Our university laboratory studies disturbances in the ionosphere and needs its own satellite for this. We want a wide 6U CubeSat that carries two electric-field probes on booms, built to order for this one mission.

1. Quantity: two a year, an engineering model and a flight model.
2. Dispenser: 366 mm long and 227.3 x 100 mm over four 8.5 mm square rails. Stowed parts may stand up to 10 mm beyond the rail faces on the long sides. At the ends, only separation plungers may pass the rail ends.
3. Launch mass: under 9 kg.
4. Launch loads: 20 g in any direction. No stowed part may resonate below 100 Hz.
5. Probes: two conducting spheres of 40 mm, at least 3 m apart between centres in orbit, on opposite sides of the body. They must serve for steady fields and for waves up to 30 kHz.
6. Power: a mean draw of 12 W from a 7.4 V battery. The satellite can be held facing the sun, which it sees for 62% of each orbit.
7. Pointing: a quarter turn about any axis within 3 minutes, with everything deployed.
8. Radio: downlink at 2.2 GHz and commands in L band, to match our ground station.
9. Safety: electrically dead from loading until release, with three independent inhibits and a lockout for handling.
10. Deployment: one failed release device must not keep any boom or power source stowed.
11. Service: the battery must come out without disturbing the probes or their booms.
12. Cost: parts and machining for the pair under 250,000 US dollars, without staff and testing. We can't pay for tooling.

## Design

**What the dispenser and the 3 m baseline ask**

1. **Load cases.** At 20 g an 8.0 kg satellite puts 8.0 x 196 = 1570 N on its rails. Along the length, four rail ends of 72 mm² carry that at 5.5 MPa, so the frame is sized by threads and stiffness. The hard cases are the thin stowed parts. In orbit the loads are small: latching, and the wheels' torque.

2. **Frame.** Two 6061-T6 decks carry two rails each, milled from one plate so that the spacing of each pair doesn't depend on a joint. Their webs are 3 mm, with windows to save mass. End plates and the mid wall are 6 mm, which leaves 1.5 mm each side of an M3 edge thread. The mid wall parts the board stack, battery and wheels from a boom bay that is open on its outer side. The second deck is the first turned over, so one milling program serves both. That suits two satellites a year and the cost aim.

**Getting 1.5 m of boom out of a 340 mm bay**

3. **Boom type.** Each probe centre stands 1700 mm from the body's middle, 3.4 m apart. A telescope would need five stages even without overlaps (1530 / 340 = 4.5), and its 1.5 m signal lead would have to pack into a narrow bore when closed. I choose a zigzag of rigid links with an unbroken lead inside. From the first fold, at 237 mm, 1463 mm remain. Four links would average 366 mm, longer than the 340 mm bay, so there are five, of 333 mm at most.

4. **Folds.** Each fold is a convex stainless tape, 13 x 0.1 mm, with 50 mm free. It is hinge, spring and latch in one, with no pin to seize. It is stock tape cut to length, which serves the cost aim. Saddles clamp only its crown, so its edges can flatten. A straight fold is estimated to hold 24 N mm; the wheels give 2 N mm, and 6 at peak. A damping foil on each tape calms the opening.

5. **Slide.** Opened inside the bay, the links would strike the end plates. A slide therefore first carries the tied bundle out by 120 mm, which puts fold 1 54 mm beyond the rail ends.
   - Need: four pads of 12 N, rubbing on two faces at a friction of 0.1, take about 10 N, plus the grip on the probe's stub, which has to be measured cold and after long storage.
   - Drive: 25 N mm on a screw of 1 mm lead gives 2π x 25 = 157 N before friction, and I rate it at 35 N. At 510 rpm it moves 8.5 mm/s, so the stroke takes 14 s.
   - Launch: boom and carriage, about 0.32 kg, pull with 63 N at 20 g. The 2 N mm motor brake, through 16:1, holds 2 x 16 x 2π = 200 N.
   - Guidance: two 4 mm rods guide the carriage, and 684 bearings carry the screw.

6. **Launch lock.** The folded links bear on each other through beads with flats 16 mm apart, keyed by conical studs. Shelves and padded rests hold the beads, and an acetal cone holds each probe's stub. A polyethylene line ties the bundle.

7. **Probe.** A preamplifier sits inside each sphere, so that 1.5 m of cable doesn't load the source at 30 kHz. A silicon nitride stem insulates the sphere from its tube and conducts its heat.

**Enough sun for 12 W**

8. **Wings.** A wide body face holds 12 cells, in two strings: 2 x 0.5 A x 11.9 V = 11.9 W, or 7 W over the orbit before losses. That fails. Two wings opening from the front edges put 24 cells in one plane: 23.8 W, about 21 W after losses, and 13 W over the orbit. The other 30 cells cover the body. In the dark the load takes about 12 W x 0.6 h = 7 Wh of the 75 Wh pack.

9. **Wing hinges.** A motor would add mass for a single movement. Two torsion springs a wing give 75 N mm each when stowed and 19 N mm at the stop. The stop absorbs 2 x 47 N mm x 1.57 = 0.15 J, so the fork's foot is ribbed. The wing laminate is 2.4 mm FR4, tied at mid-span and tip.

10. **Release.** Each wing and boom line runs through two heaters, either of which melts it; the whip's line comes free with a wing line. Leaf springs keep the wing lines taut as they creep.

**Turning a 3.4 m satellite**

11. **Wheels.** With 0.25 kg a boom taken at its far end, inertia is at most 2 x 0.25 x 1.7² + 0.25 = 1.7 kg m². With a 45 mm brass flywheel and its magnets, a rotor has at least 47e-6 kg m² and stores 30 mN m s at 6000 rpm, which turns the satellite at 0.0176 rad/s. A quarter turn takes 89 s, plus 15 s to gain and shed speed. Brushless motors of 2 mN m drive three such wheels directly on 623 bearings. Three torque rods unload them.

**Electronics and leads**

12. **Boards.** Transmitter and command radio are bought PC/104 cards. Three boards of our own complete the stack. The probe electronics sit in a milled shield. The S-band patch is on the front, and the L-band whip rises from the lower wing.

13. **Inhibits.** Three transistors in series each have their own separation switch. The flight pin holds two of them off as well.

14. **Leads.** The stack's lead sockets, apart from the battery's, face the side wall. Wing leads cross the hinges near their axis. Boom leads follow the carriages in rolling loops held by bonded clips.

**Making**
- Milled from 6061-T6: decks, plates, walls, bulkheads, slide blocks, carriages, wheel housings, boxes and beads. Bores that must line up share a set-up.
- Turned: brass flywheels, probe halves, shafts, studs and posts.
- Laser-cut: wing necks, tabs, box lids and line springs.
- Sawn and cross-drilled: boom tubes.
- Bought: cells, battery pack, gearmotors, lead screws, bearings, tapes, radios, sensors and emitter.

**Assembly**
1. Build the booms, wheels and board stack on the bench, and balance the wheels.
2. Fit slides and rests to the decks.
3. Fit shelves, stack, battery and wheels to the mid wall, then the end plates and decks.
4. Add body panels and wings, and push the boom roots into their carriages.
5. Lay in the leads, from the side and from the open boom bay, then close the side wall and its panel.
6. Fold, tie, and try the satellite in the dispenser.

**Check against the brief**
- Quantity: met; nothing needs tooling.
- Dispenser: met. The folded whip stands 9.4 mm above the rails, and a stowed probe 0.35 mm beyond its side. End fittings reach 6.6 of the 7 mm available. A dispenser that allows only 6.5 mm at the sides won't take it.
- Mass: met, 8.0 kg.
- 20 g and 100 Hz: to be tested. The wing is estimated at 108 Hz, a thin margin; if it falls short, it needs a stiffer laminate or another tie. The folded booms have no estimate yet and must be calculated on their shelves and rests.
- Probe distance: met, 3.4 m. Response to 30 kHz: to be tested. Steady fields: not shown. With the wings facing the sun, the body shades the rear probe but not the front one, and the false field from this must be worked out before release.
- Power: to be tested. The calculated 13 W against 12 W leaves little for battery losses, ageing or poor pointing. These must be summed first; if they take more than 1 W, the wings need more efficient cells, as a third string of six doesn't fit on either.
- Quarter turn: met by calculation, 104 s with the wheels unloaded at the start.
- Radio bands: met by the transmitter, the command radio and both antennas. Command cards are sold for several bands, so this one is ordered for L band. Range to be tested.
- Inhibits and lockout: met by the circuit, but not safe from a swapped plug until the separation switches' plugs have a key of their own.
- Single release failure: met for any one heater of a wing, but missed for the power board, which alone arms and switches them all, and missed for the booms. Each slide has one motor and one board, which also switches both heaters of the boom's line. The design can't be released for building until each boom can still be slid out and every line cut, the wings' too, with any one motor, screw or board failed.
- Battery: met; it comes out once the side panel and side wall are off and the leads in front of it are unplugged.
- Cost: not costed. Prices for all parts and machining must be added up against the 250,000 dollars before anything is ordered. Shared decks, stock tape, bought cards and the absence of tooling serve it.

Two weak spots remain. The folds don't open in step, and some may partly close again before they lock, so their damping must be measured cold and hot. Several plugs on the same board are alike and fit each other's sockets: the four-way ones on the computer board, those of the three wheels, of the three torque rods, of the sun sensors and of the probes, and the five-way and two-way ones on the power board, where a solar lead fits a separation switch's socket. Each of their leads therefore has a printed sleeve behind its plug, with the name that the board bears beside the socket. Only these labels keep them apart, which isn't enough for the inhibits: the separation switches' plugs must get a key of their own. The model still lacks a second means of sliding out each boom and cutting its line, and a second board that can arm and switch the wings' heaters.

design.py (build123d, millimetres) builds the pieces and their assembly, and ends with product, the parts list, where each made piece names the folder of its shop programs. Its other words: bodies: what moves as one, the first standing still; joins: how the copies of a body hold; joints: a tree, each at 0 in the pose drawn; stops: copies that meet at the end of a range; couples: gears, screws, belts and cables; springs: their two ends; cables: drawn only; order: each copy with the way it comes from, and how far; show: about six seconds of the product at work; stands: false if it is held, hung or bolted down; yearly: how many are made in a year; spec: the ratings, loads, sizes and flows of such a product; drives: what moves each axis; tools: tool points with their payload; balances: it walks, flies, swims or balances. Part 1 of 3:

FILE: design.py
"""Wide 6U ionosphere CubeSat: two Z-fold probe booms on motor slides, two solar wings, three reaction wheels."""

import math
from functools import cache

from build123d import *


# Frame. x is the width, y the length (front at -y), z the thickness; all from the body's middle.
WIDTH, LENGTH, HEIGHT = 227.3, 366, 100  # over the rails of a wide 6U dispenser
RAIL, RAIL_EDGE = 8.5, 1  # CubeSat rail: 8.5 square, edge R1
DECK_IN, DECK_T = 45.5, 3
DECK_OUT = DECK_IN + DECK_T
PLATE_IN, PLATE_T = 170, 6
PLATE_OUT = PLATE_IN + PLATE_T
PLATE_LEFT, PLATE_RIGHT, EAR_HALF = -105, 113, 40.8
WALL_T, SIDE_T, SIDE_HALF = 6, 3, 41.3
BUS_X, BULKHEAD_T, BULKHEAD_W, BULKHEAD_H = -54, 6, 102, 90
CLEAR = {2: 2.4, 2.5: 2.9, 3: 3.4}  # ISO 273 clearance holes
COUNTERBORE = 5.3  # for an ISO 4762 M2.5 head
PITCH = {2: 0.4, 2.5: 0.45, 3: 0.5, 6: 1}
SINK = 2.24  # ISO 10642 head, in diameters
LEAD_IN = 0.3
EDGE_BREAK = 0.3  # the mill chamfers the edges of decks, end plates and side wall; it isn't drawn
PIN_PRESS, BOND_GAP = 0.03, 0.03  # a pressed seat is under size, a bonded one over
JOURNAL_PRESS = 0.005  # k5; it takes 0.003 of a C3 bearing's 0.008 or more of play, and every outer ring is bonded
THREAD_DEPTH = 7
PLATE_SCREW_X, WALL_SCREW_Y, WALL_END_Z, SIDE_END_Z = (-82, -30, 30, 82), (-110, 0, 110), (-22, 22), (-28, 28)
DECK_WINDOWS, DECK_WINDOW_L = ((BUS_X, -85, 68), (-75, 0, 26), (BUS_X, 85, 68)), 70  # (x, y, width)
LEAD_X, LEAD_Y, LEAD_HOLE = 16, 165.5, (12, 8)  # where wing and heater leads enter the deck
WALL_POCKETS, WALL_POCKET_H, WALL_POCKET_DEPTH = ((-118, 40), (1, 64), (121, 48)), 58, 3.5  # (y, length)
WALL_PORTS = ((-160, -36), (77, 36))
WALL_PORT, PORT_R, GROMMET_T = (11, 10), 3.5, 0.8

# Booms
BOOM_X, BOOM_Z = 14, 16
FOLDS = (237, 510, 843, 1116, 1389)  # hinge centres along the boom
PROBE_AT = 1700
TUBE_D, TUBE_WALL, SOCKET_D = 6, 1, 6.1
BEAD_D, BEAD_L, FOLD_PITCH = 20, 10, 16  # folded links lie on the beads' flats
HINGE_GAP = 50  # free length of a tape
TUBE_END, COLLAR_AT = HINGE_GAP / 2, (HINGE_GAP + BEAD_L) / 2  # from a fold
BUMPER_AT = FOLDS[2] - 2 * FOLDS[1] + FOLDS[0] + COLLAR_AT  # folded, the bumpers lie in two rows with the collars of folds 1 and 4
BUMPED_FOLDS = (1, 2, 4)  # counted from 0; these have a bumper on each side
TAPE_R, TAPE_T, TAPE_W, TAPE_CROWN = 16, 0.1, 13, 5.5
FOIL_W, FOIL_L, FOIL_T = 12, 46, 0.15
CLAMP_SCREWS, CLAMP_HOLE, SADDLE_W = (2.6, 7.4), 2.2, 15
PIN_HOLE = 2.03  # across a tube; a screw's tip or a stud's tail in it sets a bead's angle
CUP_D, STUD_D, STUD_TAIL, STUD_NOSE, SEAT_TAPER = 3, 2.95, 1.99, 2, 20  # cups and cones key the folded links to each other
PROBE_D, STUB_D, STUB_END = 40, 8, 42
PROBE_THREAD, PROBE_PITCH, PROBE_SPIGOT, PROBE_BORE, PROBE_ROOM = 35, 0.75, 5, 30, 17
PROBE_FLAT, PROBE_FLOOR, RELIEF_W = 19, 15, 1.5
STEM_D, STEM_END = 10, 57
STEM_SEAT, STEM_SOCKET = 3, 18  # how far the stem enters the probe, and the tube the stem
TIP_BUMPER = PROBE_AT - STEM_END - BEAD_L / 2
PREAMP_D, PREAMP_T, CAN_D, CAN_H, CAN_WALL = 33, 1, 27, 6, 0.8
WAVE_T = 0.5  # a wave spring as fitted
PROBE_LEDGE = PROBE_SPIGOT + PREAMP_T + WAVE_T
SLOT_H, SLOT_X = 24, 5
VENT_X, VENT_W = 28, 14
CONE_X = BOOM_X + len(FOLDS) * FOLD_PITCH
CONE_FLANGE, CONE_FLANGE_T, CONE_D, CONE_SCREW = 24, 3, 14, 9.5
CONE_L, CONE_BORE, CONE_LEAD_IN, CONE_DEPTH, CONE_VENT = 18, 8.2, 3, 19, (1.5, 9.5)
CONE_MOUTH = CONE_BORE + 2 * CONE_LEAD_IN * math.tan(math.radians(SEAT_TAPER))
STUB_RING, RING_AT, RING_GROOVE = (7.5, 1.5), 6, (10.5, 2)  # from the cone's mouth; the stub squeezes the ring by 17%

# Boom slide, all
STROKE = 120
SCREW_X, SCREW_Z, SCREW_D, SCREW_LEAD, JOURNAL_D = 28, 36, 6, 1, 4
ROD_D, ROD_OFFSET, ROD_SEAT, ROD_PLAY, END_FLOAT = 4, 16, 5, 0.02, 0.4
BLOCK_W, BLOCK_T, BLOCK_DROP, BLOCK_SCREW = 46, 8, 8, 9
CARRIAGE_W, CARRIAGE_L, CARRIAGE_SOCKET, LEG_DROP = 44, 24, 20, 9
FRONT_STOP = -PLATE_IN + BLOCK_T
REAR_STOP = FRONT_STOP + CARRIAGE_L + STROKE
ROD_L = REAR_STOP - FRONT_STOP + 2 * ROD_SEAT  # the rods bottom in both blocks and set their distance
BUSH_D, BUSH_L = 5.5, 6  # the wrapped bush's housing is 5.5 H7; the oversize is the bush's own
NUT_D, NUT_L, NUT_FLANGE, NUT_SCREW, NUT_POCKET = 9, 12, (19.6, 11, 2.5), 7, 5.5
GRIP_SCREWS, MAGNET, MAGNET_RISE = (14.5, 20), (5, 2), 4  # 21 mT at a Hall switch that needs 6.8
COUPLING_D, COUPLING_L, COUPLING_Y, COUPLING_SCREW = 12, 15, -8.5, 3.5
MOTOR_PLATE_Y, MOTOR_PLATE_W, MOTOR_PLATE_T, MOTOR_PLATE_SCREW = 14, 34, 6, 12
MOTOR_D, MOTOR_L, MOTOR_PILOT, MOTOR_SHAFT, MOTOR_SHAFT_L, MOTOR_SCREW = 16, 56, 6.5, 3, 13, 6
FLAT = 0.5
BOOM_BOARD, BOOM_BOARD_AT, BOOM_BOARD_HOLES = (16, 148), (60, FRONT_STOP + (CARRIAGE_L + STROKE) / 2), ((0, -68), (0, 10), (0, 68))

# Clips in the boom bay, all
CLIP_SIZE, CLIP_BORE, CLIP_PITCH, CLIP_RISE, CLIP_SLIT = (5.3, 8, 3.5), 1.5, 2.3, 1.5, 0.4
CLIP_Y, LOOP_CLIP_Z, FEED_CLIP_Z, REAR_CLIPS = 43, 2.55, 12.35, (72, 92, 150)  # on the mid wall
CROSS_CLIP_Y, COUPLING_CLIP = 2.85, 11  # where a cutter lead passes the coupling and runs down the wall
DECK_LANE, DECK_CLIPS = 86, {"A": (-130, -70, -10, 50), "B": (-10, 50, 110, 150)}

# Launch lock of a folded boom, all
FRONT_ROW, REAR_ROW = STROKE - FOLDS[0] + COLLAR_AT, STROKE - 2 * FOLDS[0] + FOLDS[1] - BUMPER_AT  # y of the two rows of beads when stowed
BOOM_RESTS = tuple((BOOM_X + link * FOLD_PITCH, y) for link, y in ((2, REAR_ROW), (3, REAR_ROW), (4, FRONT_ROW), (5, FRONT_ROW)))
REST_D, REST_FLOOR, PAD_T, PAD_EDGE, PAD_SQUEEZE = 10, 3.4, 2.5, 1.5, 0.4  # a pad presses with 12 N; the beads and tubes weigh 33 N at 20 g
SHELF, SHELF_Y, SHELF_EDGE, SHELF_SCREW, SHELF_COVE = (95, 38, 2 * BOOM_Z - BEAD_D), 77, 3, 10, PROBE_D + 1
KEY_AT, KEY_SEAT = 9, (3.1, 6)  # a stud in the carriage's flank keys the folded first link
CUTTER_BOARD, CUTTER_AT, CUTTER_HOLE, CUTTER_SPACER = (20, 20.5), (2, -1.25), 4.2, (4, 2.2, 2)  # about the root tube's axis
CUTTER_SCREWS, BOOM_HEATERS, CUTTER_LEAD = ((-5, -5.5), (-5, 5.5)), ((7, -4), (7, 4)), (5.5, -9.3)
HEATER, HEATER_TUNNEL, LINE_D = (6.4, 3.2, 2.6), (2.6, 1.4), 1.2
LINE_POST_D, LINE_POST_BORE, LINE_POST_H = 5.5, 2.2, 4
LINE_GROOVE_D, LINE_GROOVE_W = 4, 1.1  # at half the post's height, just above the roof of a heater's tunnel

# Wings. In a wing's own frame Y runs out from the hinge and Z is the sunny side.
HINGE_Y, HINGE_Z, HINGE_X = -164, 54.5, 62
PANEL_W, PANEL_T, PANEL_BACK, WING_ROOT, WING_TIP = 209, 2, 1, 27.5, 341.5
WING_T = 2.4  # a stiffer laminate than the body's panels, for the launch
NECK_W, NECK_T, NECK_ROOT, NECK_TIP, NECK_NOTCH, LEG_SLOT = 170, 2.5, -3, 43.5, 6.5, 12
NECK_SCREWS = tuple((x, 35.5) for x in (-75, -25, 25, 75))
TAB_W, TAB_T, TAB_ROOT, TAB_TIP = 58, 1, 326, 345
FORK_W, FORK_FLOOR, FORK_RIB, FORK_TOE, BAY_W, BAY_X, FORK_SCREW_Y = 32, 1.5, 4, 12, 12.5, 7.25, 172.5
FORK_HEEL_Y = 155  # these screws take the latch-up in tension
KNUCKLE_R, PIN_D, EYE_W, LEAF_L, LEAF_SCREW = 4, 3, 12.3, 21, (3, 16.5)
WIRE_D, COIL_R, COIL_PITCH, COIL_TURNS = 0.9, 2.7, 1.1, 10
FIXED_LEG, FIXED_LEG_ANGLE, WING_LEG, WING_LEG_ANGLE, PRELOAD = 8, 10, 15, 22.2, 30
COIL_ANGLE = 360 * COIL_TURNS + 90 - FIXED_LEG_ANGLE + WING_LEG_ANGLE
COIL_L = COIL_PITCH * COIL_ANGLE / 360
CELL_W, CELL_H, CELL_T, CELL_CROP, DIODE = 80, 40, 0.4, 11, 9
CELL_COLUMN, CELL_PITCH, CELL_GAP, CELL_ROWS = 47.5, 41.5, 15, 3
CELL_LAND, CELL_TAB = (37.5, -17.5), (2.4, 0.1)  # the minus land lies in the cropped corner that has no diode
DIODE_LANDS = ((-38.5, -15.4), (-35.4, -18.5))  # cathode and anode, under the diode in the other corner
WING_CELLS, WING_LEAD, WHIP_AT, WHIP_W, WHIP_L = 193, 60, (-99, 69.5), 4, 60
WHIP_T, WHIP_FOOT, WHIP_H, WHIP_AXIS, WHIP_KNUCKLE, WHIP_PIN, WHIP_STUD = 0.3, (7, 6, 0.3), 1.5, 1, 0.9, 0.4, 5
WHIP_JACK = (WHIP_AT[0] + 16, WHIP_AT[1])  # on the wing's back
LEAD_CLAMP, LEAD_TUNNEL, LEAD_CLAMP_Y = (19, 5, 2.7), (5, 1.7), 56
BODY_PANEL, BODY_CELLS, BODY_LEAD_X = (-134, 160), 28, 72
BODY_PANEL_HOLES = tuple((x, y) for x in (-98, 98) for y in (-125, 0, 125))
SIDE_PANEL, SIDE_LEAD = (300, 82), (0, -12)
SIDE_PANEL_HOLES = ((-137, -16), (-137, 16), (0, 30), (137, -16), (137, 16))
RELEASE_BOARD, RELEASE_Y, RELEASE_LEAD_Y, POST_D, POST_FLOOR = (120, 15), 168.5, 163.5, 7.5, 1.2
MID_POST_X, TIE_X, HEATER_X = 55, 48, 3
BOW_W, BOW_T, BOW_SCREW, BOW_WAIST, EAR_W, EAR_L, EAR_EYE = 6.5, 1, 16, (20, 2), 5, 7, 2
MID_BOW_Y, TIP_BOW_Y = BODY_CELLS + EAR_L / 2, FORK_SCREW_Y  # the first lies in the gap between the groups of cells
WHIP_TIE_Y, WHIP_TIE_X = 120, 3.2
POST_X = HINGE_X - BAY_X

# Fittings on the end plates, (x, z)
PATCH_AT, PATCH, PATCH_T, PATCH_CORNER = (-37, 0), (84, 96), 4.8, 5
PATCH_SCREWS, PATCH_FEED = ((33, 37), (-33, -37)), (0, -14)
EMITTER_AT, EMITTER_D, EMITTER_H, EMITTER_LEAD = (52, -14), 30, 5, (3, -8)
SUN_AT, SUN_SIZE, SENSOR_SCREW, SUN_LEAD = ((52, 35), (52, -37)), (28, 12, 5), 11, 4.5
CAMERA_AT, CAMERA_SIZE, CAMERA_SCREW = (95, 36), (18, 12, 5), 6.5
MAGNETOMETER_AT, MAGNETOMETER_SIZE, MAGNETOMETER_THREAD = (97, -34), (28, 12, 5), 3.8  # inside the front plate, 160 from the converters
MAGNETOMETER_CLIP = (42, -30.5)
FLIGHT_PIN_AT, SERVICE_AT = (-90, 10), (-90, -8)
SLEEVE_HOLE, WHEEL_HOLE, PLUG_HOLE, SLEEVE_L = 4, 5, 8, 6  # lined so that no lead chafes; a plug passes the largest
SEPARATION_AT, GNSS_AT, GNSS_SIZE = ((-92, 33), (-92, -33), (-50, 33)), (-84, 0), (28, 28, 5)

# Bus, all
BOARD, BOARD_T, SPACER_L = (95.89, 90.17), 1.6, 15.24  # PC/104 outline and spacing
STACK_HOLES = ((-42.86, -40), (-42.86, 40), (42.86, -36.2), (42.86, 37.47))  # PC/104
HEADER_AT, HEADER_PINS, PIN_PITCH = (39.69, 0.635), (4, 26), 2.54  # the 104 pins of the CubeSat Kit bus
STACK = ("Data transmitter", "Command radio", "Computer board", "Attitude board", "Power board")
STACK_X, STACK_FRONT, BOARD_PITCH, BOARD_NOTCH = -52, -140, BOARD_T + SPACER_L, (18, 70)
SPACER_D, SPACER_BORE, STACK_ROD, NUT_T = 6, 3.2, 110, 2.4
STACK_ENDS = (STACK_FRONT - NUT_T, STACK_FRONT + len(STACK) * BOARD_PITCH)  # the bulkheads' inner faces
STACK_WINDOW, STACK_MOUTH = (70, 78), 63
STACK_EDGE_Z, STACK_SIDE_Z, WHEEL_EDGE_Z, WHEEL_BULKHEAD_Y = (-29, 29), (-34.5, 34.5), (-15, 15), 64
BATTERY_Y, BATTERY_BOX, BATTERY_ROOM, LID_T, WASHER_T = 1, (88, 82, 41), (80, 74, 38), 1.5, 0.5  # it passes between the rails
BATTERY_SCREWS = tuple((x, y) for x in (-40, 40) for y in (-37, 37))
BATTERY_LEAD, BATTERY_PORT = (-11, 0), (10, 15)
SHIELD_AT, SHIELD_BOX, SHIELD_WALL, SHIELD_LEDGE, SHIELD_FLOOR = (37, 118), (64, 72, 15), 2, 4, 1.5
SHIELD_SCREWS = tuple((x, y) for x in (-28, 28) for y in (-32, 32))
MISSION_BOARD, MISSION_HOLES = (58, 66), tuple((x, y) for x in (-25.5, 25.5) for y in (-20, 20))
WHEEL_SIDE, WHEEL_H, WHEEL_ROOM, WHEEL_FLOOR, WHEEL_LID_T, WHEEL_PILOT = 50, 26, 46, 6, 3, 1.5
WHEEL_SCREWS = tuple((x, y) for x in (-20.5, 20.5) for y in (-20.5, 20.5))
WHEEL_MOUNTS, WHEEL_LEAD = ((-20, 8), (20, 8)), (11.5, 0)
BOSS_D, BOSS_END, STATOR_D, STATOR_L, STATOR_Z, STATOR_STEP = 14, 15, 27.4, 8, 15.5, 17
FLYWHEEL_D, FLYWHEEL_Z, FLYWHEEL_H, FLYWHEEL_WEB, FLYWHEEL_BORE, MAGNET_RING = 45, 7, 17, 5, 31, (33, 28, 8)
TRIM_R, TRIM_HOLES, TRIM_DEPTH = 19.5, 8, 4
SHAFT_D, SHAFT_SEAT, SHAFT_COLLAR = 3, 5, (7, 1.5)
WHEEL_BEARING, SLIDE_BEARING = (3, 10, 4), (4, 9, 4)  # 623 and 684
WHEEL_X_AT, WHEEL_Y_AT, WHEEL_Z_AT = -58, 164, (-30, -15)
TORQUER_L, TORQUER_FOOT, TORQUER_X_AT, TORQUER_Y_AT, TORQUER_Z_AT = 62, (8, 10, 10), (BUS_X, 8), (130, -36), (-68, 0)
NOTCH_SOCKETS = {  # places along the notch, on a board's top and on its underside; all face the open side of the bay
    "Power board": ({"top panel": -28, "top release": -16.5, "battery sense": -3.5, "side panel": 7.5, "bottom release": 16.5, "bottom panel": 28},
                    {"separation 1": -29, "upper wing": -21, "flight pin": -10, "service": 2, "separation 3": 13, "lower wing": 21, "separation 2": 29}),
    "Attitude board": ({"wheel X": -26, "wheel Y": -9, "wheel Z": 8, "sun 2": 23.5}, {"sun 1": -28, "magnetometer": -14, "rod X": 14, "rod Y": 21.5, "rod Z": 29}),
    "Computer board": ({"boom A": -28, "mission": -17, "navigation": 6, "emitter": 17, "boom B": 28}, {"camera": -24}),
}
SOCKET_X, SOCKET_RISE = BOARD_NOTCH[0] - BOARD[0] / 2 + 3.3, 1.5
SOCKETS = {
    "Power board": {"battery": (-8, 0)},
    "Boom board": {"cutter": (-1, 57.5), "bus": (-1, 47), "motor": (-1, 29)},
    "Mission board": {"bus": (0, -29), "probe A": (8, 29), "probe B": (-8, 29)},
}
COAX_AT, COAX_D = (-44, 7), 4
MIDDLE = HINGE_Z + TAB_TIP  # height of the body's middle, with the lower wing's tab at z = 0

ON = (Align.CENTER, Align.CENTER, Align.MIN)
UNDER = (Align.CENTER, Align.CENTER, Align.MAX)


def plane(origin, x, z):
    return Location(Plane(origin, x_dir=x, z_dir=z))


def aim(point, way):
    """A place at point whose Z looks along way."""
    return Location(Plane(point, z_dir=way))


def level(points, z):
    return [(x, y, z) for x, y in points]


def beside(centre, offset):
    return [(centre[0] - offset, centre[1]), (centre[0] + offset, centre[1])]


@cache
def blind(d, depth, core=None, extra=0.0, lead_in=0.0):
    """A blind hole down from z = 0: d to depth, then its drill goes on by extra and ends in its point."""
    r = (core or d) / 2
    mouth = [(d / 2 + lead_in, 0), (d / 2, -lead_in)] if lead_in else [(d / 2, 0)]
    step = [(r, -depth), (r, -depth - extra)] if extra else []
    with BuildPart() as hole:
        with BuildSketch(Plane.XZ):
            Polygon((0, 0), *mouth, (d / 2, -depth), *step, (0, -depth - extra - r * math.tan(math.radians(31))), align=None)
        revolve()
    return hole.part


def tapped(d, depth=THREAD_DEPTH):
    return blind(d, depth, d - PITCH[d], 2 * PITCH[d])


def cell_places(columns):
    """Cells about the middle of their field: two groups a column, with the cropped corners toward the gap between them."""
    rows = [CELL_GAP / 2 + CELL_H / 2 + k * CELL_PITCH for k in range(CELL_ROWS)]
    return [Pos(x, 0) * Rot(0, 0, turn) * Pos(0, y) for x in columns for turn in (0, 180) for y in rows]


# Frame

def make_deck():
    """One wide face with its two rails; z = 0 is the inside of the web."""
    inner, top = WIDTH / 2 - RAIL, HEIGHT / 2 - DECK_IN
    sunk = [(x, s * (PLATE_IN + PLATE_T / 2)) for x in PLATE_SCREW_X for s in (-1, 1)] + [(0, y) for y in WALL_SCREW_Y] + DRIVE_SCREWS
    with BuildPart() as deck:
        with BuildSketch() as web:
            Rectangle(WIDTH, 2 * PLATE_OUT)
            with GridLocations(WIDTH - RAIL, 1, 2, 1):
                Rectangle(RAIL, LENGTH)
            fillet([v for v in web.vertices() if abs(abs(v.X) - inner) < 0.01 and abs(v.Y) < PLATE_OUT + 0.01], 5.5)
            for x, y, width in DECK_WINDOWS:
                with Locations((x, y)):
                    RectangleRounded(width, DECK_WINDOW_L, 8, mode=Mode.SUBTRACT)
            with Locations((-LEAD_X, -LEAD_Y), (-LEAD_X, LEAD_Y)):
                RectangleRounded(*LEAD_HOLE, PORT_R, mode=Mode.SUBTRACT)
        extrude(amount=DECK_T)
        with Locations((0, 0, top)), GridLocations(WIDTH - RAIL, 1, 2, 1):
            Box(RAIL, LENGTH, RAIL, align=UNDER)
        fillet([e for e in deck.edges().filter_by(Axis.Y).group_by(Axis.Z)[-1] if abs(e.center().X) > inner + 1], RAIL_EDGE)
        with Locations(level(sunk, DECK_T)):
            CounterSinkHole(CLEAR[3] / 2, SINK * 3 / 2, counter_sink_angle=90)
        with Locations([(SHIELD_AT[0] + x, SHIELD_AT[1] + y, DECK_T) for x, y in SHIELD_SCREWS]):
            CounterSinkHole(CLEAR[2.5] / 2, SINK * 2.5 / 2, counter_sink_angle=90)
        with Locations(*BODY_PANEL_HOLES, *[(x, s * FORK_SCREW_Y) for x in FORK_SCREW_X for s in (-1, 1)], *[(BOOM_BOARD_AT[0], BOOM_BOARD_AT[1] + y) for _, y in BOOM_BOARD_HOLES]):
            Hole(2.5 / 2)
        with Locations(*BOOM_RESTS, *[(x, s * y) for x, y in MID_POSTS + MID_BOW + TIP_BOW for s in (-1, 1)]):
            Hole(2.5 / 2)
        with Locations([(x, s * FORK_HEEL_Y) for x in FORK_SCREW_X for s in (-1, 1)]):
            Hole(2 / 2)
    return deck.part


def end_plate(m2, m2_5, m6, leads):
    """An end plate with its boom's slot, an inspection window on the other boom's stowed fold, and the seat of that boom's cone; z = 0 is its inside."""
    rail = WIDTH / 2 - RAIL - 0.65
    with BuildPart() as plate:
        with BuildSketch() as outline:
            Polygon((PLATE_LEFT, -DECK_IN), (rail, -DECK_IN), (rail, -EAR_HALF), (PLATE_RIGHT, -EAR_HALF), (PLATE_RIGHT, EAR_HALF), (rail, EAR_HALF), (rail, DECK_IN), (PLATE_LEFT, DECK_IN), align=None)
            fillet([v for v in outline.vertices() if abs(v.X - rail) < 0.01 and abs(v.Y) < DECK_IN - 1], 1.8)
            with Locations((SLOT_X, BOOM_Z)):
                RectangleRounded(WIDTH, SLOT_H, 3, align=(Align.MIN, Align.CENTER), mode=Mode.SUBTRACT)
            with Locations((VENT_X, -BOOM_Z)):
                RectangleRounded(VENT_W, SLOT_H, 3, mode=Mode.SUBTRACT)
        extrude(amount=PLATE_T)
        with Locations((CONE_X, -BOOM_Z, PLATE_T)):
            CounterSinkHole(CONE_D / 2, CONE_D / 2 + LEAD_IN, counter_sink_angle=90)
        with Locations([(0, z, PLATE_T) for z in WALL_END_Z]):
            CounterSinkHole(CLEAR[3] / 2, SINK * 3 / 2, counter_sink_angle=90)
        for d, spots in ((2, m2), (2.5, m2_5 + beside((CONE_X, -BOOM_Z), CONE_SCREW)), (6, m6), (PLUG_HOLE, leads)):
            with Locations(spots):
                Hole(d / 2)
        with Locations(*[aim((x, s * DECK_IN, PLATE_T / 2), (0, s, 0)) for x in PLATE_SCREW_X for s in (-1, 1)], *[aim((PLATE_LEFT, z, PLATE_T / 2), (-1, 0, 0)) for z in SIDE_END_Z]):
            add(tapped(3), mode=Mode.SUBTRACT)
    return plate.part


def make_front_plate():
    small = [p for at in (*SUN_AT, EMITTER_AT) for p in beside(at, SENSOR_SCREW)] + beside(CAMERA_AT, CAMERA_SCREW)
    blank = end_plate(small, [(PATCH_AT[0] + x, PATCH_AT[1] + z) for x, z in PATCH_SCREWS], [FLIGHT_PIN_AT, SERVICE_AT], list(FRONT_LEADS.values()))
    with BuildPart() as plate:
        add(blank)
        with Locations([aim((x, z, 0), (0, 0, -1)) for x, z in beside(MAGNETOMETER_AT, SENSOR_SCREW)]):
            add(tapped(2, MAGNETOMETER_THREAD), mode=Mode.SUBTRACT)
    return plate.part


def make_rear_plate():
    torquer = [(TORQUER_Z_AT[0], TORQUER_Z_AT[1] + s * TORQUER_L / 2) for s in (-1, 1)]
    return end_plate(beside(GNSS_AT, SENSOR_SCREW), torquer, list(SEPARATION_AT), [GNSS_AT])


def make_mid_wall():
    """Parts the boom bay (z = WALL_T) from the bus and shields it; X is the body's y."""
    with BuildPart() as wall:
        with BuildSketch():
            Rectangle(2 * PLATE_IN, 2 * DECK_IN)
            with Locations(WALL_PORTS):
                RectangleRounded(*WALL_PORT, PORT_R, mode=Mode.SUBTRACT)
        extrude(amount=WALL_T)
        with BuildSketch(Plane.XY.offset(WALL_T)):
            for y, length in WALL_POCKETS:
                with Locations((y, 0)):
                    RectangleRounded(length, WALL_POCKET_H, 6)
        extrude(amount=-WALL_POCKET_DEPTH, mode=Mode.SUBTRACT)
        with Locations(level(BULKHEAD_SCREWS + WALL_WHEEL_SCREWS, WALL_T), [aim((y, z, 0), (0, 0, -1)) for y, z in SHELF_SCREWS]):
            CounterSinkHole(CLEAR[3] / 2, SINK * 3 / 2, counter_sink_angle=90)
        with Locations(WALL_BATTERY_SCREWS):
            Hole(3 / 2)
        with Locations(beside(TORQUER_Y_AT, TORQUER_L / 2)):
            Hole(2.5 / 2)
        with Locations(*[aim((y, s * DECK_IN, WALL_T / 2), (0, s, 0)) for y in WALL_SCREW_Y for s in (-1, 1)], *[aim((s * PLATE_IN, z, WALL_T / 2), (s, 0, 0)) for z in WALL_END_Z for s in (-1, 1)]):
            add(tapped(3), mode=Mode.SUBTRACT)
    return wall.part


def make_side_wall():
    with BuildPart() as wall:
        with BuildSketch():
            Rectangle(2 * PLATE_OUT, 2 * SIDE_HALF)
            with Locations(SIDE_LEAD):
                RectangleRounded(*LEAD_HOLE, PORT_R, mode=Mode.SUBTRACT)
        extrude(amount=SIDE_T)
        with Locations(level(SIDE_SCREWS, SIDE_T)):
            CounterSinkHole(CLEAR[3] / 2, SINK * 3 / 2, counter_sink_angle=90)
        with Locations(SIDE_PANEL_HOLES):
            Hole(2.5 / 2)
    return wall.part


def bulkhead_edges(left, right):
    return [aim((s * BULKHEAD_W / 2, z, BULKHEAD_T / 2), (s, 0, 0)) for s, heights in ((-1, left), (1, right)) for z in heights]


def make_stack_bulkhead():
    """Open toward the side wall, so that the harness is laid in from there."""
    with BuildPart() as bulkhead:
        with BuildSketch() as outline:
            Rectangle(BULKHEAD_W, BULKHEAD_H)
            Rectangle(*STACK_WINDOW, mode=Mode.SUBTRACT)
            Rectangle(BULKHEAD_W, STACK_MOUTH, align=(Align.MAX, Align.CENTER), mode=Mode.SUBTRACT)
            fillet([v for v in outline.vertices() if abs(abs(v.Y) - STACK_WINDOW[1] / 2) < 0.01], 5.5)
        extrude(amount=BULKHEAD_T)
        with Locations([(x + STACK_X - BUS_X, y) for x, y in STACK_HOLES]):
            Hole(CLEAR[3] / 2)
        with Locations(bulkhead_edges(STACK_SIDE_Z, STACK_EDGE_Z)):
            add(tapped(3), mode=Mode.SUBTRACT)
    return bulkhead.part


def make_wheel_bulkhead():
    with BuildPart() as bulkhead:
        with BuildSketch():
            Rectangle(BULKHEAD_W, BULKHEAD_H)
            with GridLocations(1, 68, 1, 2):
                RectangleRounded(BULKHEAD_W - 8, 14, 4, mode=Mode.SUBTRACT)
        extrude(amount=BULKHEAD_T)
        with Locations([(x - BUS_X, z, BULKHEAD_T) for x, z in BULKHEAD_WHEEL_SCREWS]):
            CounterSinkHole(CLEAR[3] / 2, SINK * 3 / 2, counter_sink_angle=90)
        with Locations(beside((TORQUER_X_AT[0] - BUS_X, TORQUER_X_AT[1]), TORQUER_L / 2)):
            Hole(2.5 / 2)
        with Locations(bulkhead_edges(WHEEL_EDGE_Z, WHEEL_EDGE_Z)):
            add(tapped(3), mode=Mode.SUBTRACT)
    return bulkhead.part


# Boom. Z runs along it, and a hinge's tape lies on the -X side.

def tube(length, holes):
    with BuildPart() as part:
        with BuildSketch():
            Circle(TUBE_D / 2)
            Circle(TUBE_D / 2 - TUBE_WALL, mode=Mode.SUBTRACT)
        extrude(amount=length)
        with Locations([aim((TUBE_D / 2, 0, z), (1, 0, 0)) for z in holes]):
            Hole(PIN_HOLE / 2)
    return part.part


ROOT_START = -FRONT_STOP - CARRIAGE_SOCKET
ROOT_TUBE = FOLDS[0] - TUBE_END - ROOT_START
SHORT_TUBE = FOLDS[1] - FOLDS[0] - 2 * TUBE_END
LONG_TUBE = FOLDS[2] - FOLDS[1] - 2 * TUBE_END
TIP_TUBE = PROBE_AT - STEM_END + STEM_SOCKET - FOLDS[-1] - TUBE_END
END_HOLES = (*CLAMP_SCREWS, BUMPER_AT - TUBE_END)  # from an end that has a collar and a bumper


def make_root_tube():
    return tube(ROOT_TUBE, [GRIP_SCREWS[1] + CARRIAGE_SOCKET - CARRIAGE_L, *[ROOT_TUBE - z for z in CLAMP_SCREWS]])


def make_short_tube():
    """In the first link, the hole in one wall takes the carriage's stud; in the others it is a vent."""
    blank = tube(SHORT_TUBE, [*CLAMP_SCREWS, *[SHORT_TUBE - z for z in END_HOLES]])
    with BuildPart() as part:
        add(blank)
        with Locations(aim((TUBE_D / 2, 0, FOLDS[0] - TUBE_END + FRONT_STOP + CARRIAGE_L - KEY_AT), (1, 0, 0))):
            Hole(CUP_D / 2, TUBE_D / 2)
    return part.part


def make_long_tube():
    return tube(LONG_TUBE, [*END_HOLES, *[LONG_TUBE - z for z in END_HOLES]])


def make_tip_tube():
    return tube(TIP_TUBE, [*END_HOLES, TIP_BUMPER - FOLDS[-1] - TUBE_END])


def make_bumper():
    with BuildPart() as bumper:
        with BuildSketch():
            Circle(BEAD_D / 2)
            Rectangle(FOLD_PITCH, BEAD_D + 1, mode=Mode.INTERSECT)
        extrude(amount=BEAD_L)
        with Locations((0, 0, BEAD_L)):
            CounterSinkHole(SOCKET_D / 2, SOCKET_D / 2 + LEAD_IN, counter_sink_angle=90)
        with Locations(aim((FOLD_PITCH / 2, 0, BEAD_L / 2), (1, 0, 0))):
            Hole(CUP_D / 2)
    return bumper.part


def make_bead_stud():
    """Its nose keys a bead to the cup of the next link, and its tail pins the bead to the tube; z = 0 is the bead's flat."""
    tip, shoulder = STUD_D / 2 - STUD_NOSE * math.tan(math.radians(SEAT_TAPER)), (TUBE_D - FOLD_PITCH) / 2
    with BuildPart() as stud:
        with BuildSketch(Plane.XZ):
            Polygon((0, STUD_NOSE), (0, shoulder - TUBE_WALL), (STUD_TAIL / 2, shoulder - TUBE_WALL), (STUD_TAIL / 2, shoulder), (STUD_D / 2, shoulder), (STUD_D / 2, 0), (tip, STUD_NOSE), align=None)
        revolve()
    return stud.part


def make_collar():
    """Bonded flush on a tube's end; its curved flank is the tape's seat, and its flat has the cup."""
    with BuildPart() as collar:
        with BuildSketch():
            Circle(BEAD_D / 2)
            Rectangle(FOLD_PITCH, BEAD_D + 1, mode=Mode.INTERSECT)
            with Locations((TAPE_R - TAPE_CROWN, 0)):
                Circle(TAPE_R, mode=Mode.INTERSECT)
        extrude(amount=BEAD_L)
        with Locations((0, 0, BEAD_L)):
            CounterSinkHole(SOCKET_D / 2, SOCKET_D / 2 + LEAD_IN, counter_sink_angle=90)
        with Locations([aim((-TAPE_CROWN, 0, z), (-1, 0, 0)) for z in CLAMP_SCREWS]):
            Hole(2 / 2, TAPE_CROWN)
        with Locations(aim((FOLD_PITCH / 2, 0, CLAMP_SCREWS[1]), (1, 0, 0))):
            Hole(CUP_D / 2, FOLD_PITCH / 2)
    return collar.part


def make_saddle():
    """Its flat underside clamps only the tape's crown, and leaves the edges room to flatten."""
    with BuildPart() as saddle:
        with BuildSketch():
            with Locations((-FOLD_PITCH / 2, 0)):
                Rectangle(FOLD_PITCH / 2 - TAPE_CROWN - TAPE_T, SADDLE_W, align=(Align.MIN, Align.CENTER))
            Circle(BEAD_D / 2, mode=Mode.INTERSECT)
        extrude(amount=BEAD_L)
        with Locations([aim((-FOLD_PITCH / 2, 0, z), (-1, 0, 0)) for z in CLAMP_SCREWS]):
            CounterSinkHole(CLAMP_HOLE / 2, SINK, counter_sink_angle=90)
    return saddle.part


def make_tape_spring():
    """Convex strip: it buckles to fold, drives the link open with 8 N mm or more, and holds it straight against 24.

    Bent either way it reaches 1260 MPa, of the 1700 that it springs back from."""
    with BuildPart() as tape:
        with BuildSketch():
            with Locations((TAPE_R - TAPE_CROWN, 0)):
                Circle(TAPE_R + TAPE_T)
                Circle(TAPE_R, mode=Mode.SUBTRACT)
                Rectangle(2 * TAPE_R, 2 * TAPE_R * math.sin(TAPE_W / 2 / TAPE_R), align=(Align.MAX, Align.CENTER), mode=Mode.INTERSECT)
        extrude(amount=TUBE_END + BEAD_L, both=True)
        with Locations([aim((-TAPE_CROWN, 0, s * (TUBE_END + z)), (-1, 0, 0)) for z in CLAMP_SCREWS for s in (-1, 1)]):
            Hole(CLAMP_HOLE / 2)
    return tape.part


def make_damping_foil():
    """A steel foil on a viscoelastic film, on the tape's convex side. The fold shears the film, which damps it with about 10 N mm s/rad."""
    with BuildPart() as foil:
        with BuildSketch():
            with Locations((TAPE_R - TAPE_CROWN, 0)):
                Circle(TAPE_R + TAPE_T + FOIL_T)
                Circle(TAPE_R + TAPE_T, mode=Mode.SUBTRACT)
                Rectangle(3 * TAPE_R, FOIL_W, align=(Align.MAX, Align.CENTER), mode=Mode.INTERSECT)
        extrude(amount=FOIL_L / 2, both=True)
    return foil.part


def make_probe_base():
    """The half of the electrode toward the boom, with the female thread and the ledge of the preamplifier's spring; z = 0 is the centre."""
    with BuildPart() as base:
        Sphere(PROBE_D / 2)
        Box(PROBE_D + 1, PROBE_D + 1, PROBE_FLAT, align=UNDER, mode=Mode.INTERSECT)
        Cylinder(PROBE_THREAD / 2, PROBE_LEDGE, align=UNDER, mode=Mode.SUBTRACT)
        with Locations((0, 0, -PROBE_LEDGE)):
            Cone(PROBE_FLOOR / 2, PROBE_BORE / 2, PROBE_FLOOR - PROBE_LEDGE, align=UNDER, mode=Mode.SUBTRACT)
            Cylinder(PROBE_THREAD / 2 + 0.2, RELIEF_W, align=ON, mode=Mode.SUBTRACT)
        with Locations(aim((0, 0, -PROBE_FLAT), (0, 0, -1))):
            CounterBoreHole(SLEEVE_HOLE / 2, (STEM_D + 0.1) / 2, STEM_SEAT)
            Cone((STEM_D + 0.1) / 2, (STEM_D + 0.1) / 2 + LEAD_IN, LEAD_IN, align=UNDER, mode=Mode.SUBTRACT)
    return base.part


def make_probe_cap():
    """The outer half of the electrode, with the stub that its launch cone holds."""
    with BuildPart() as cap:
        Sphere(PROBE_D / 2)
        Box(PROBE_D + 1, PROBE_D + 1, PROBE_D, align=ON, mode=Mode.INTERSECT)
        Cylinder(STUB_D / 2, STUB_END, align=ON)
        chamfer(cap.edges().sort_by(Axis.Z)[-1], 1)
        fillet([e for e in cap.edges().filter_by(GeomType.CIRCLE) if abs(e.radius - STUB_D / 2) < 0.01 and e.center().Z < PROBE_D / 2], 0.5)
        Cylinder(PROBE_THREAD / 2 - 0.6, RELIEF_W, align=UNDER)
        with Locations((0, 0, -RELIEF_W)):
            Cylinder(PROBE_THREAD / 2, PROBE_SPIGOT - RELIEF_W, align=UNDER)
        chamfer(cap.edges().sort_by(Axis.Z)[0], 0.5)
        with BuildSketch(Plane.XZ):
            Polygon((0, -PROBE_SPIGOT), (PROBE_BORE / 2, -PROBE_SPIGOT), (PROBE_BORE / 2, PROBE_ROOM - 9), (PROBE_FLOOR / 2, PROBE_FLOOR), (0, PROBE_FLOOR), align=None)
        revolve(mode=Mode.SUBTRACT)
    return cap.part


def make_probe_stem():
    """A ceramic tube: it insulates the electrode, and leads the sun's heat (0.07 W/K) from the bright sphere into the anodised tip tube, which radiates it."""
    return ring(STEM_D, SOCKET_D, STEM_END - PROBE_FLAT + STEM_SEAT)


def make_guard_can():
    with BuildPart() as can:
        Cylinder(CAN_D / 2, CAN_H, align=ON)
        Cylinder(CAN_D / 2 - CAN_WALL, CAN_H - CAN_WALL, align=ON, mode=Mode.SUBTRACT)
        Hole(1.5)
    return can.part


def make_probe_cone():
    """Guides the stub of the stowed probe into a bore, 14 deep, where an O-ring grips it; z = 0 is the end plate's outside."""
    with BuildPart() as cone:
        Cylinder(CONE_FLANGE / 2, CONE_FLANGE_T, align=ON)
        Cylinder((CONE_D - 0.1) / 2, CONE_L, align=UNDER)
        chamfer(cone.edges().sort_by(Axis.Z)[0], LEAD_IN)
        with Locations(aim((0, 0, -CONE_L), (0, 0, -1))):
            Hole(CONE_BORE / 2, CONE_DEPTH)
            Cone(CONE_BORE / 2, CONE_MOUTH / 2, CONE_LEAD_IN, align=UNDER, mode=Mode.SUBTRACT)
        with Locations((0, 0, RING_AT - CONE_L)):
            Cylinder(RING_GROOVE[0] / 2, RING_GROOVE[1], mode=Mode.SUBTRACT)
        with Locations(aim((CONE_D / 2, 0, CONE_VENT[1] - CONE_L), (1, 0, 0))):
            Hole(CONE_VENT[0] / 2, CONE_D / 2)
        with Locations(beside((0, 0), CONE_SCREW)):
            Hole(CLEAR[2.5] / 2)
    return cone.part


def make_boom_shelf():
    """Bears one boom's front row of beads on its top and the other's rear row below, where that boom's probe slides through the cove; x = 0 is the mid wall."""
    with BuildPart() as shelf:
        Box(*SHELF, align=(Align.MIN, Align.CENTER, Align.CENTER))
        fillet(shelf.edges().filter_by(Axis.X), SHELF_EDGE)
        with Locations((CONE_X - WALL_T / 2, 0, -BOOM_Z)):
            Cylinder(SHELF_COVE / 2, SHELF[1], rotation=(90, 0, 0), mode=Mode.SUBTRACT)
        with Locations([aim((0, y, 0), (-1, 0, 0)) for y in (-SHELF_SCREW, SHELF_SCREW)]):
            add(tapped(3, 11), mode=Mode.SUBTRACT)
    return shelf.part


# Boom slide. The lead screw is each piece's Z axis, and Y points to the deck.

def make_end_block():
    bore, outside, width = SLIDE_BEARING
    with BuildPart() as block:
        with Locations((0, -BLOCK_DROP)):
            Box(BLOCK_W, DECK_IN - SCREW_Z + BLOCK_DROP, BLOCK_T, align=(Align.CENTER, Align.MIN, Align.MAX))
        Hole(outside / 2 - 0.7)
        CounterSinkHole((outside + BOND_GAP) / 2, outside / 2 + LEAD_IN, width, counter_sink_angle=90)
        with Locations(beside((0, 0), ROD_OFFSET)):
            add(blind(ROD_D + ROD_PLAY, ROD_SEAT, ROD_D - 0.2, 0.6, LEAD_IN), mode=Mode.SUBTRACT)
        with Locations([aim((x, DECK_IN - SCREW_Z, -BLOCK_T / 2), (0, 1, 0)) for x in (-BLOCK_SCREW, BLOCK_SCREW)]):
            add(tapped(3), mode=Mode.SUBTRACT)
    return block.part


def make_motor_plate():
    with BuildPart() as plate:
        with Locations((0, -BLOCK_DROP)):
            Box(MOTOR_PLATE_W, DECK_IN - SCREW_Z + BLOCK_DROP, MOTOR_PLATE_T, align=(Align.CENTER, Align.MIN, Align.MIN))
        with Locations(Rot(180, 0, 0)):
            CounterSinkHole(MOTOR_PILOT / 2, MOTOR_PILOT / 2 + LEAD_IN, counter_sink_angle=90)
        with Locations(level(beside((0, 0), MOTOR_SCREW), MOTOR_PLATE_T)):
            CounterSinkHole(CLEAR[2] / 2, SINK, counter_sink_angle=90)
        with Locations([aim((x, DECK_IN - SCREW_Z, MOTOR_PLATE_T / 2), (0, 1, 0)) for x in (-MOTOR_PLATE_SCREW, MOTOR_PLATE_SCREW)]):
            add(tapped(3), mode=Mode.SUBTRACT)
    return plate.part


def make_carriage():
    """Carries the root tube, and seats the folded first link in its flank; z = CARRIAGE_L is its front."""
    x, y = BOOM_X - SCREW_X, BOOM_Z - SCREW_Z
    with BuildPart() as carriage:
        with BuildSketch() as outline:
            Rectangle(CARRIAGE_W, 2 * BLOCK_DROP)
            with Locations((x + FOLD_PITCH, 0)):
                Rectangle(1.5 * FOLD_PITCH, LEG_DROP - y, align=(Align.MAX, Align.MAX))
            fillet(outline.vertices().sort_by_distance((x + FOLD_PITCH, -BLOCK_DROP, 0))[0], 5.5)
            with Locations((x + FOLD_PITCH, y)):
                Circle(SOCKET_D / 2, mode=Mode.SUBTRACT)
        extrude(amount=CARRIAGE_L)
        with BuildSketch(Plane.XY.offset(CARRIAGE_L)):
            RectangleRounded(NUT_FLANGE[0] + 0.8, NUT_FLANGE[1] + 0.8, 3.5)
        extrude(amount=-NUT_POCKET, mode=Mode.SUBTRACT)
        with Locations((0, 0, CARRIAGE_L - NUT_POCKET)):
            Hole(NUT_D / 2)
        with Locations(level(beside((0, 0), NUT_SCREW), CARRIAGE_L - NUT_POCKET)):
            add(tapped(2.5), mode=Mode.SUBTRACT)
        with Locations(level(beside((0, 0), ROD_OFFSET), CARRIAGE_L), [aim((s * ROD_OFFSET, 0, 0), (0, 0, -1)) for s in (-1, 1)]):
            CounterSinkHole(BUSH_D / 2, BUSH_D / 2 + LEAD_IN, counter_sink_angle=90)
        with Locations((x, y, CARRIAGE_L)):
            CounterSinkHole(SOCKET_D / 2, SOCKET_D / 2 + LEAD_IN, CARRIAGE_SOCKET, counter_sink_angle=90)
            Hole(SLEEVE_HOLE / 2)
        with Locations([aim((x + FOLD_PITCH, y, z), (1, 0, 0)) for z in GRIP_SCREWS]):
            Hole(3 / 2, FOLD_PITCH)
        with Locations(aim((x + FOLD_PITCH, y, KEY_AT), (1, 0, 0))):
            add(blind(KEY_SEAT[0], TUBE_D / 2 + KEY_SEAT[1]), mode=Mode.SUBTRACT)
        with Locations([aim((x + across, y - down, 0), (0, 0, -1)) for across, down in CUTTER_SCREWS]):
            add(tapped(2, 5.5), mode=Mode.SUBTRACT)
        with Locations(aim((CARRIAGE_W / 2, MAGNET_RISE, CARRIAGE_L / 2), (1, 0, 0))):
            add(blind(MAGNET[0] + 0.1, MAGNET[1]), mode=Mode.SUBTRACT)
    return carriage.part


def make_coupling():
    """Its slit middle takes up the offset between gearmotor and lead screw."""
    with BuildPart() as coupling:
        Cylinder(COUPLING_D / 2, COUPLING_L, align=ON)
        chamfer(coupling.edges().filter_by(GeomType.CIRCLE), LEAD_IN)
        with Locations((0, 0, COUPLING_L)):
            CounterSinkHole((MOTOR_SHAFT + ROD_PLAY) / 2, MOTOR_SHAFT / 2 + LEAD_IN, counter_sink_angle=90)
        with Locations(Rot(180, 0, 0)):
            CounterSinkHole((JOURNAL_D + ROD_PLAY) / 2, JOURNAL_D / 2 + LEAD_IN, COUPLING_L / 2, counter_sink_angle=90)
        with Locations((0, 0, COUPLING_L / 2)):
            Cylinder(JOURNAL_D / 2 + 0.3, 4, mode=Mode.SUBTRACT)
        with Locations([Rot(0, 0, 90 * k) * Pos(2.5, 0, COUPLING_L / 2 + k - 1.5) for k in range(4)]):
            Box(COUPLING_D, COUPLING_D, 0.4, mode=Mode.SUBTRACT)
        with Locations([aim((COUPLING_D / 2, 0, z), (1, 0, 0)) for z in (COUPLING_SCREW, COUPLING_L - COUPLING_SCREW)]):
            Hole(3 / 2, COUPLING_D / 2)
    return coupling.part

def make_lead_screw():
    """Its thread and the nut's aren't drawn"""
    length, tail = REAR_STOP - FRONT_STOP - END_FLOAT, COUPLING_Y + COUPLING_L / 2 - 0.5 - FRONT_STOP
    with BuildPart() as screw:
        with Locations((0, 0, -SLIDE_BEARING[2])):
            Cylinder((JOURNAL_D + JOURNAL_PRESS) / 2, tail + SLIDE_BEARING[2], align=ON)
        chamfer(screw.edges().filter_by(GeomType.CIRCLE), LEAD_IN)
        Cylinder(SCREW_D / 2, length, align=ON)
        chamfer([e for e in screw.edges().filter_by(GeomType.CIRCLE) if abs(e.radius - SCREW_D / 2) < 0.01], 0.4)
        with Locations((JOURNAL_D / 2 - FLAT, 0, tail)):
            Box(1, JOURNAL_D, 7, align=(Align.MIN, Align.CENTER, Align.MAX), mode=Mode.SUBTRACT)
    return screw.part


def make_lead_nut():
    with BuildPart() as nut:
        with BuildSketch():
            RectangleRounded(*NUT_FLANGE[:2], 4)
        extrude(amount=NUT_FLANGE[2])
        Cylinder((NUT_D - 0.05) / 2, NUT_L, align=UNDER)
        Hole(SCREW_D / 2 + 0.03)
        with Locations(beside((0, 0), NUT_SCREW)):
            Hole(CLEAR[2.5] / 2)
    return nut.part


def make_gearmotor():
    """From the front: gear head, motor, encoder and brake."""
    with BuildPart() as case:
        Cylinder(MOTOR_D / 2, MOTOR_L, align=UNDER)
        chamfer(case.edges().sort_by(Axis.Z)[0], 1)
        Cylinder((MOTOR_PILOT - 0.04) / 2, 1, align=ON)
        for z in (-18, -38, -44):
            with Locations((0, 0, z)):
                Torus(MOTOR_D / 2, 0.3, mode=Mode.SUBTRACT)
        with Locations((0, 0, 1)):
            Hole(MOTOR_SHAFT / 2 + 0.03, 7)
        with Locations(beside((0, 0), MOTOR_SCREW)):
            Hole(2 / 2, 5)
    return case.part


def make_gearmotor_shaft():
    with BuildPart() as shaft:
        with Locations((0, 0, MOTOR_SHAFT_L)):
            Cylinder(MOTOR_SHAFT / 2, MOTOR_SHAFT_L + 5.9, align=UNDER)
        chamfer(shaft.edges().sort_by(Axis.Z)[-1], LEAD_IN)
        with Locations((MOTOR_SHAFT / 2 - FLAT, 0, MOTOR_SHAFT_L)):
            Box(1, MOTOR_SHAFT, 8, align=(Align.MIN, Align.CENTER, Align.MAX), mode=Mode.SUBTRACT)
    return shaft.part


def make_cable_clip():
    """Its two bores are tight on a lead, which is pressed in through the slit; Y runs along the leads."""
    with BuildPart() as clip:
        Box(*CLIP_SIZE, align=ON)
        with Locations(level(beside((0, 0), CLIP_PITCH / 2), CLIP_RISE)):
            Cylinder(CLIP_BORE / 2, CLIP_SIZE[1], rotation=(90, 0, 0), mode=Mode.SUBTRACT)
            Box(CLIP_SLIT, *CLIP_SIZE[1:], align=ON, mode=Mode.SUBTRACT)
    return clip.part


# Wings

def make_hinge_fork():
    """Three lugs on a foot that is ribbed from toe to heel for the wing's latch-up (0.15 J, 9.5 N at the tip); z = 0 is the deck."""
    axis = HINGE_Z - DECK_OUT
    with BuildPart() as fork:
        with BuildSketch(Plane.YZ):
            Rectangle(2 * FORK_TOE, FORK_RIB, align=(Align.CENTER, Align.MIN))
            Rectangle(2 * KNUCKLE_R, axis, align=(Align.CENTER, Align.MIN))
            with Locations((0, axis)):
                Circle(KNUCKLE_R)
        extrude(amount=FORK_W / 2, both=True)
        with Locations(level(beside((0, 0), BAY_X), FORK_FLOOR)):
            Box(BAY_W, 2 * FORK_TOE, 2 * axis, align=ON, mode=Mode.SUBTRACT)
        with Locations(aim((FORK_W / 2, 0, axis), (1, 0, 0))):
            CounterSinkHole((PIN_D - PIN_PRESS) / 2, PIN_D / 2 + LEAD_IN, counter_sink_angle=90)
        with Locations(beside((0, -FORK_SCREW_Y - HINGE_Y), BAY_X)):
            Hole(CLEAR[2.5] / 2)
        with Locations(level(beside((0, -FORK_HEEL_Y - HINGE_Y), BAY_X), FORK_FLOOR)):
            CounterSinkHole(CLEAR[2] / 2, SINK, counter_sink_angle=90)
    return fork.part


def make_hinge_eye():
    """Z is the pin and Y runs along the wing. The heel at -Y meets the fork's foot when the wing is open."""
    r, heel, face = KNUCKLE_R, HINGE_Z - DECK_OUT - FORK_FLOOR, NECK_T - PANEL_BACK
    with BuildPart() as eye:
        with BuildSketch() as outline:
            Polygon((-r, -heel), (-1, -heel), (0, -r), (r, -r), (r, LEAF_L), (face, LEAF_L), (face, r), (-r, r), align=None)
            corner = lambda x, y: outline.vertices().sort_by_distance((x, y, 0))[0]
            fillet(corner(face, r), 1.6)
            fillet(corner(-r, r), 3)
            fillet(corner(r, -r), r - 0.5)
        extrude(amount=EYE_W / 2, both=True)
        with Locations((0, 0, EYE_W / 2)):
            CounterSinkHole((PIN_D + 0.03) / 2, PIN_D / 2 + LEAD_IN, counter_sink_angle=90)
        with Locations([aim((face, LEAF_SCREW[1], z), (-1, 0, 0)) for z in (-LEAF_SCREW[0], LEAF_SCREW[0])]):
            Hole(2.5 / 2)
    return eye.part


def spring_wire():
    """Tip of the fixed leg, start of the coil, end of the coil, tip of the wing's leg; in the eye's frame."""
    a, b = math.radians(FIXED_LEG_ANGLE), math.radians(WING_LEG_ANGLE)
    start = Vector(-COIL_R * math.sin(a), -COIL_R * math.cos(a), COIL_L / 2)
    end = Vector(-COIL_R * math.cos(b), COIL_R * math.sin(b), -COIL_L / 2)
    return start + Vector(math.cos(a), -math.sin(a), 0) * FIXED_LEG, start, end, end + Vector(math.sin(b), math.cos(b), 0) * WING_LEG


def make_wing_spring():
    """19 N mm against the stop, 75 N mm stowed; folding the wing winds it tighter."""
    foot, start, end, tip = spring_wire()
    coil = Rot(0, 0, 180 - WING_LEG_ANGLE) * Helix(COIL_PITCH, COIL_L, COIL_R, center=(0, 0, end.Z))
    with BuildPart() as spring:
        with BuildSketch(Plane(coil @ 0, z_dir=coil % 0)):
            Circle(WIRE_D / 2)
        sweep(path=coil, is_frenet=True)
        for root, point in ((start, foot), (end, tip)):
            with BuildSketch(Plane(root, z_dir=(coil % 1 if root is start else -(coil % 0)))):
                Circle(WIRE_D / 2)
            extrude(amount=(point - root).length, dir=(point - root).normalized())
    return spring.part


def make_wing_neck():
    """Joins both hinge eyes to the panel, in the wing's frame; z = 0 is its back."""
    with BuildPart() as neck:
        with BuildSketch():
            with Locations((0, NECK_ROOT)):
                Rectangle(NECK_W, NECK_TIP - NECK_ROOT, align=(Align.CENTER, Align.MIN))
            with Locations(beside((0, NECK_NOTCH), HINGE_X)):
                RectangleRounded(FORK_W + 1.5, LEAF_L, 0.5, align=(Align.CENTER, Align.MAX), mode=Mode.SUBTRACT)
            with Locations([(x - COIL_L / 2, LEG_SLOT) for x in (-POST_X, POST_X)]):
                RectangleRounded(3, LEAF_L, 0.5, align=(Align.CENTER, Align.MAX), mode=Mode.SUBTRACT)
            with Locations(beside((0, LEG_SLOT), LEAD_X)):
                RectangleRounded(6, LEAF_L, 2, align=(Align.CENTER, Align.MAX), mode=Mode.SUBTRACT)
        extrude(amount=NECK_T)
        with Locations(LEAF_SCREWS):
            Hole(CLEAR[2.5] / 2)
        with Locations(NECK_SCREWS):
            Hole(2.5 / 2)
    return neck.part


def make_wing_tab():
    """The grip by which the wing is folded; Y is measured from its root."""
    with BuildPart() as tab:
        with BuildSketch():
            RectangleRounded(TAB_W, TAB_TIP - TAB_ROOT, 2, align=(Align.CENTER, Align.MIN))
        extrude(amount=TAB_T)
    return tab.part


def make_line_spring():
    """Anchors a wing's launch line to the deck and keeps it taut. The line comes down from the wing through one eye, runs through both heaters, and rises through the other.

    28 N lifts an ear by 3.1 of the 3.5 that it has, at 830 MPa; 1 mm of creep in the line costs 4.5 N."""
    with BuildPart() as bow:
        with BuildSketch() as outline:
            Rectangle(2 * TIE_X + EAR_W, BOW_W)
            with Locations(beside((0, -EAR_L / 2), TIE_X)):
                SlotCenterToCenter(EAR_L, EAR_W, rotation=90)
            with Locations((0, -BOW_W / 2)):
                RectangleRounded(BOW_WAIST[0], 2 * BOW_WAIST[1], 1.5, mode=Mode.SUBTRACT)
            corners = [(s * x, y, 0) for x, y in ((TIE_X - EAR_W / 2, -BOW_W / 2), (TIE_X + EAR_W / 2, BOW_W / 2)) for s in (-1, 1)]
            fillet([outline.vertices().sort_by_distance(corner)[0] for corner in corners], 2)
            with Locations(beside((0, 0), BOW_SCREW)):
                Circle(2.7 / 2, mode=Mode.SUBTRACT)
        extrude(amount=BOW_T)
        eyes = beside((0, -EAR_L), TIE_X)
        with Locations(level(eyes, BOW_T), [aim((x, y, 0), (0, 0, -1)) for x, y in eyes]):
            CounterSinkHole(EAR_EYE / 2, EAR_EYE / 2 + LEAD_IN, counter_sink_angle=90)
    return bow.part


def post(d, height, floor):
    with BuildPart() as part:
        Cylinder(d / 2, height, align=ON)
        chamfer(part.edges().sort_by(Axis.Z)[-1], LEAD_IN)
        with Locations((0, 0, height)):
            CounterBoreHole(CLEAR[2.5] / 2, COUNTERBORE / 2, height - floor)
    return part.part


def make_rest_post():
    """Two bear the stowed wing at mid-span and two at its tip, each pair beside a launch line."""
    return post(POST_D, HINGE_Z + PANEL_BACK - DECK_OUT - WASHER_T - PANEL_T, POST_FLOOR)


REST_L = DECK_IN - BOOM_Z - BEAD_D / 2 - PAD_T + PAD_SQUEEZE


def make_boom_rest():
    """Hangs from the deck; its pad presses a bead of the folded boom on the shelf."""
    return post(REST_D, REST_L, REST_FLOOR)


def make_rest_pad():
    """The beads slide in and out under its rounded PTFE face."""
    with BuildPart() as pad:
        Cylinder(REST_D / 2 - LEAD_IN, PAD_T, align=ON)
        fillet(pad.edges().sort_by(Axis.Z)[-1], PAD_EDGE)
        Hole(4.8 / 2)
    return pad.part


def make_line_heater():
    """A bridge that is soldered on two lands, with its hot wire in the tunnel's roof. The line passes straight through, and bears on the wire with 1 N."""
    with BuildPart() as heater:
        Box(*HEATER, align=ON)
        Box(HEATER_TUNNEL[0], HEATER[1], HEATER_TUNNEL[1], align=ON, mode=Mode.SUBTRACT)
    return heater.part


def make_line_post():
    """Stands under a screw of the cutter board, either way up. An end of the boom's launch line is knotted in its groove, which lifts the line against a heater's wire."""
    with BuildPart() as part:
        Cylinder(LINE_POST_D / 2, LINE_POST_H, align=ON)
        with BuildSketch(Plane.XY.offset(LINE_POST_H / 2)):
            Circle(LINE_POST_D / 2)
            Circle(LINE_GROOVE_D / 2, mode=Mode.SUBTRACT)
        extrude(amount=LINE_GROOVE_W / 2, both=True, mode=Mode.SUBTRACT)
        Hole(LINE_POST_BORE / 2)
    return part.part


def make_lead_clamp():
    with BuildPart() as clamp:
        Box(*LEAD_CLAMP, align=UNDER)
        Box(LEAD_TUNNEL[0], LEAD_CLAMP[1], LEAD_TUNNEL[1], align=UNDER, mode=Mode.SUBTRACT)
    return clamp.part


def grommet(size, length):
    with BuildPart() as part:
        with BuildSketch():
            RectangleRounded(size[0] - 0.1, size[1] - 0.1, PORT_R - 0.05)
            offset(amount=-GROMMET_T, mode=Mode.SUBTRACT)
        extrude(amount=length)
    return part.part


def make_solar_cell():
    """Its back is the plus contact; the tab steps down from its front to the minus land."""
    x, y, (width, t) = CELL_W / 2, CELL_H / 2, CELL_TAB
    root = Vector(x - CELL_CROP / 2, CELL_CROP / 2 - y)
    reach = Vector(CELL_LAND) - root
    with BuildPart() as cell:
        with BuildSketch():
            Polygon((-x + CELL_CROP, -y), (x - CELL_CROP, -y), (x, -y + CELL_CROP), (x, y), (-x, y), (-x, -y + CELL_CROP), align=None)
        extrude(amount=CELL_T)
        with BuildSketch(Plane(root, x_dir=reach, z_dir=reach.cross(Vector(0, 0, 1)))):
            knee, end = reach.length - 1, reach.length + 0.5
            Polygon((-0.5, CELL_T - t), (0.5, CELL_T - t), (knee, 0), (end, 0), (end, t), (knee, t), (0.5, CELL_T), (-0.5, CELL_T), align=None)
        extrude(amount=width / 2, both=True)
    return cell.part


def make_bypass_diode():
    """Both contacts are on its back."""
    with BuildPart() as diode:
        with BuildSketch():
            Polygon((0, 0), (DIODE, 0), (0, DIODE), align=None)
        extrude(amount=CELL_T)
    return diode.part
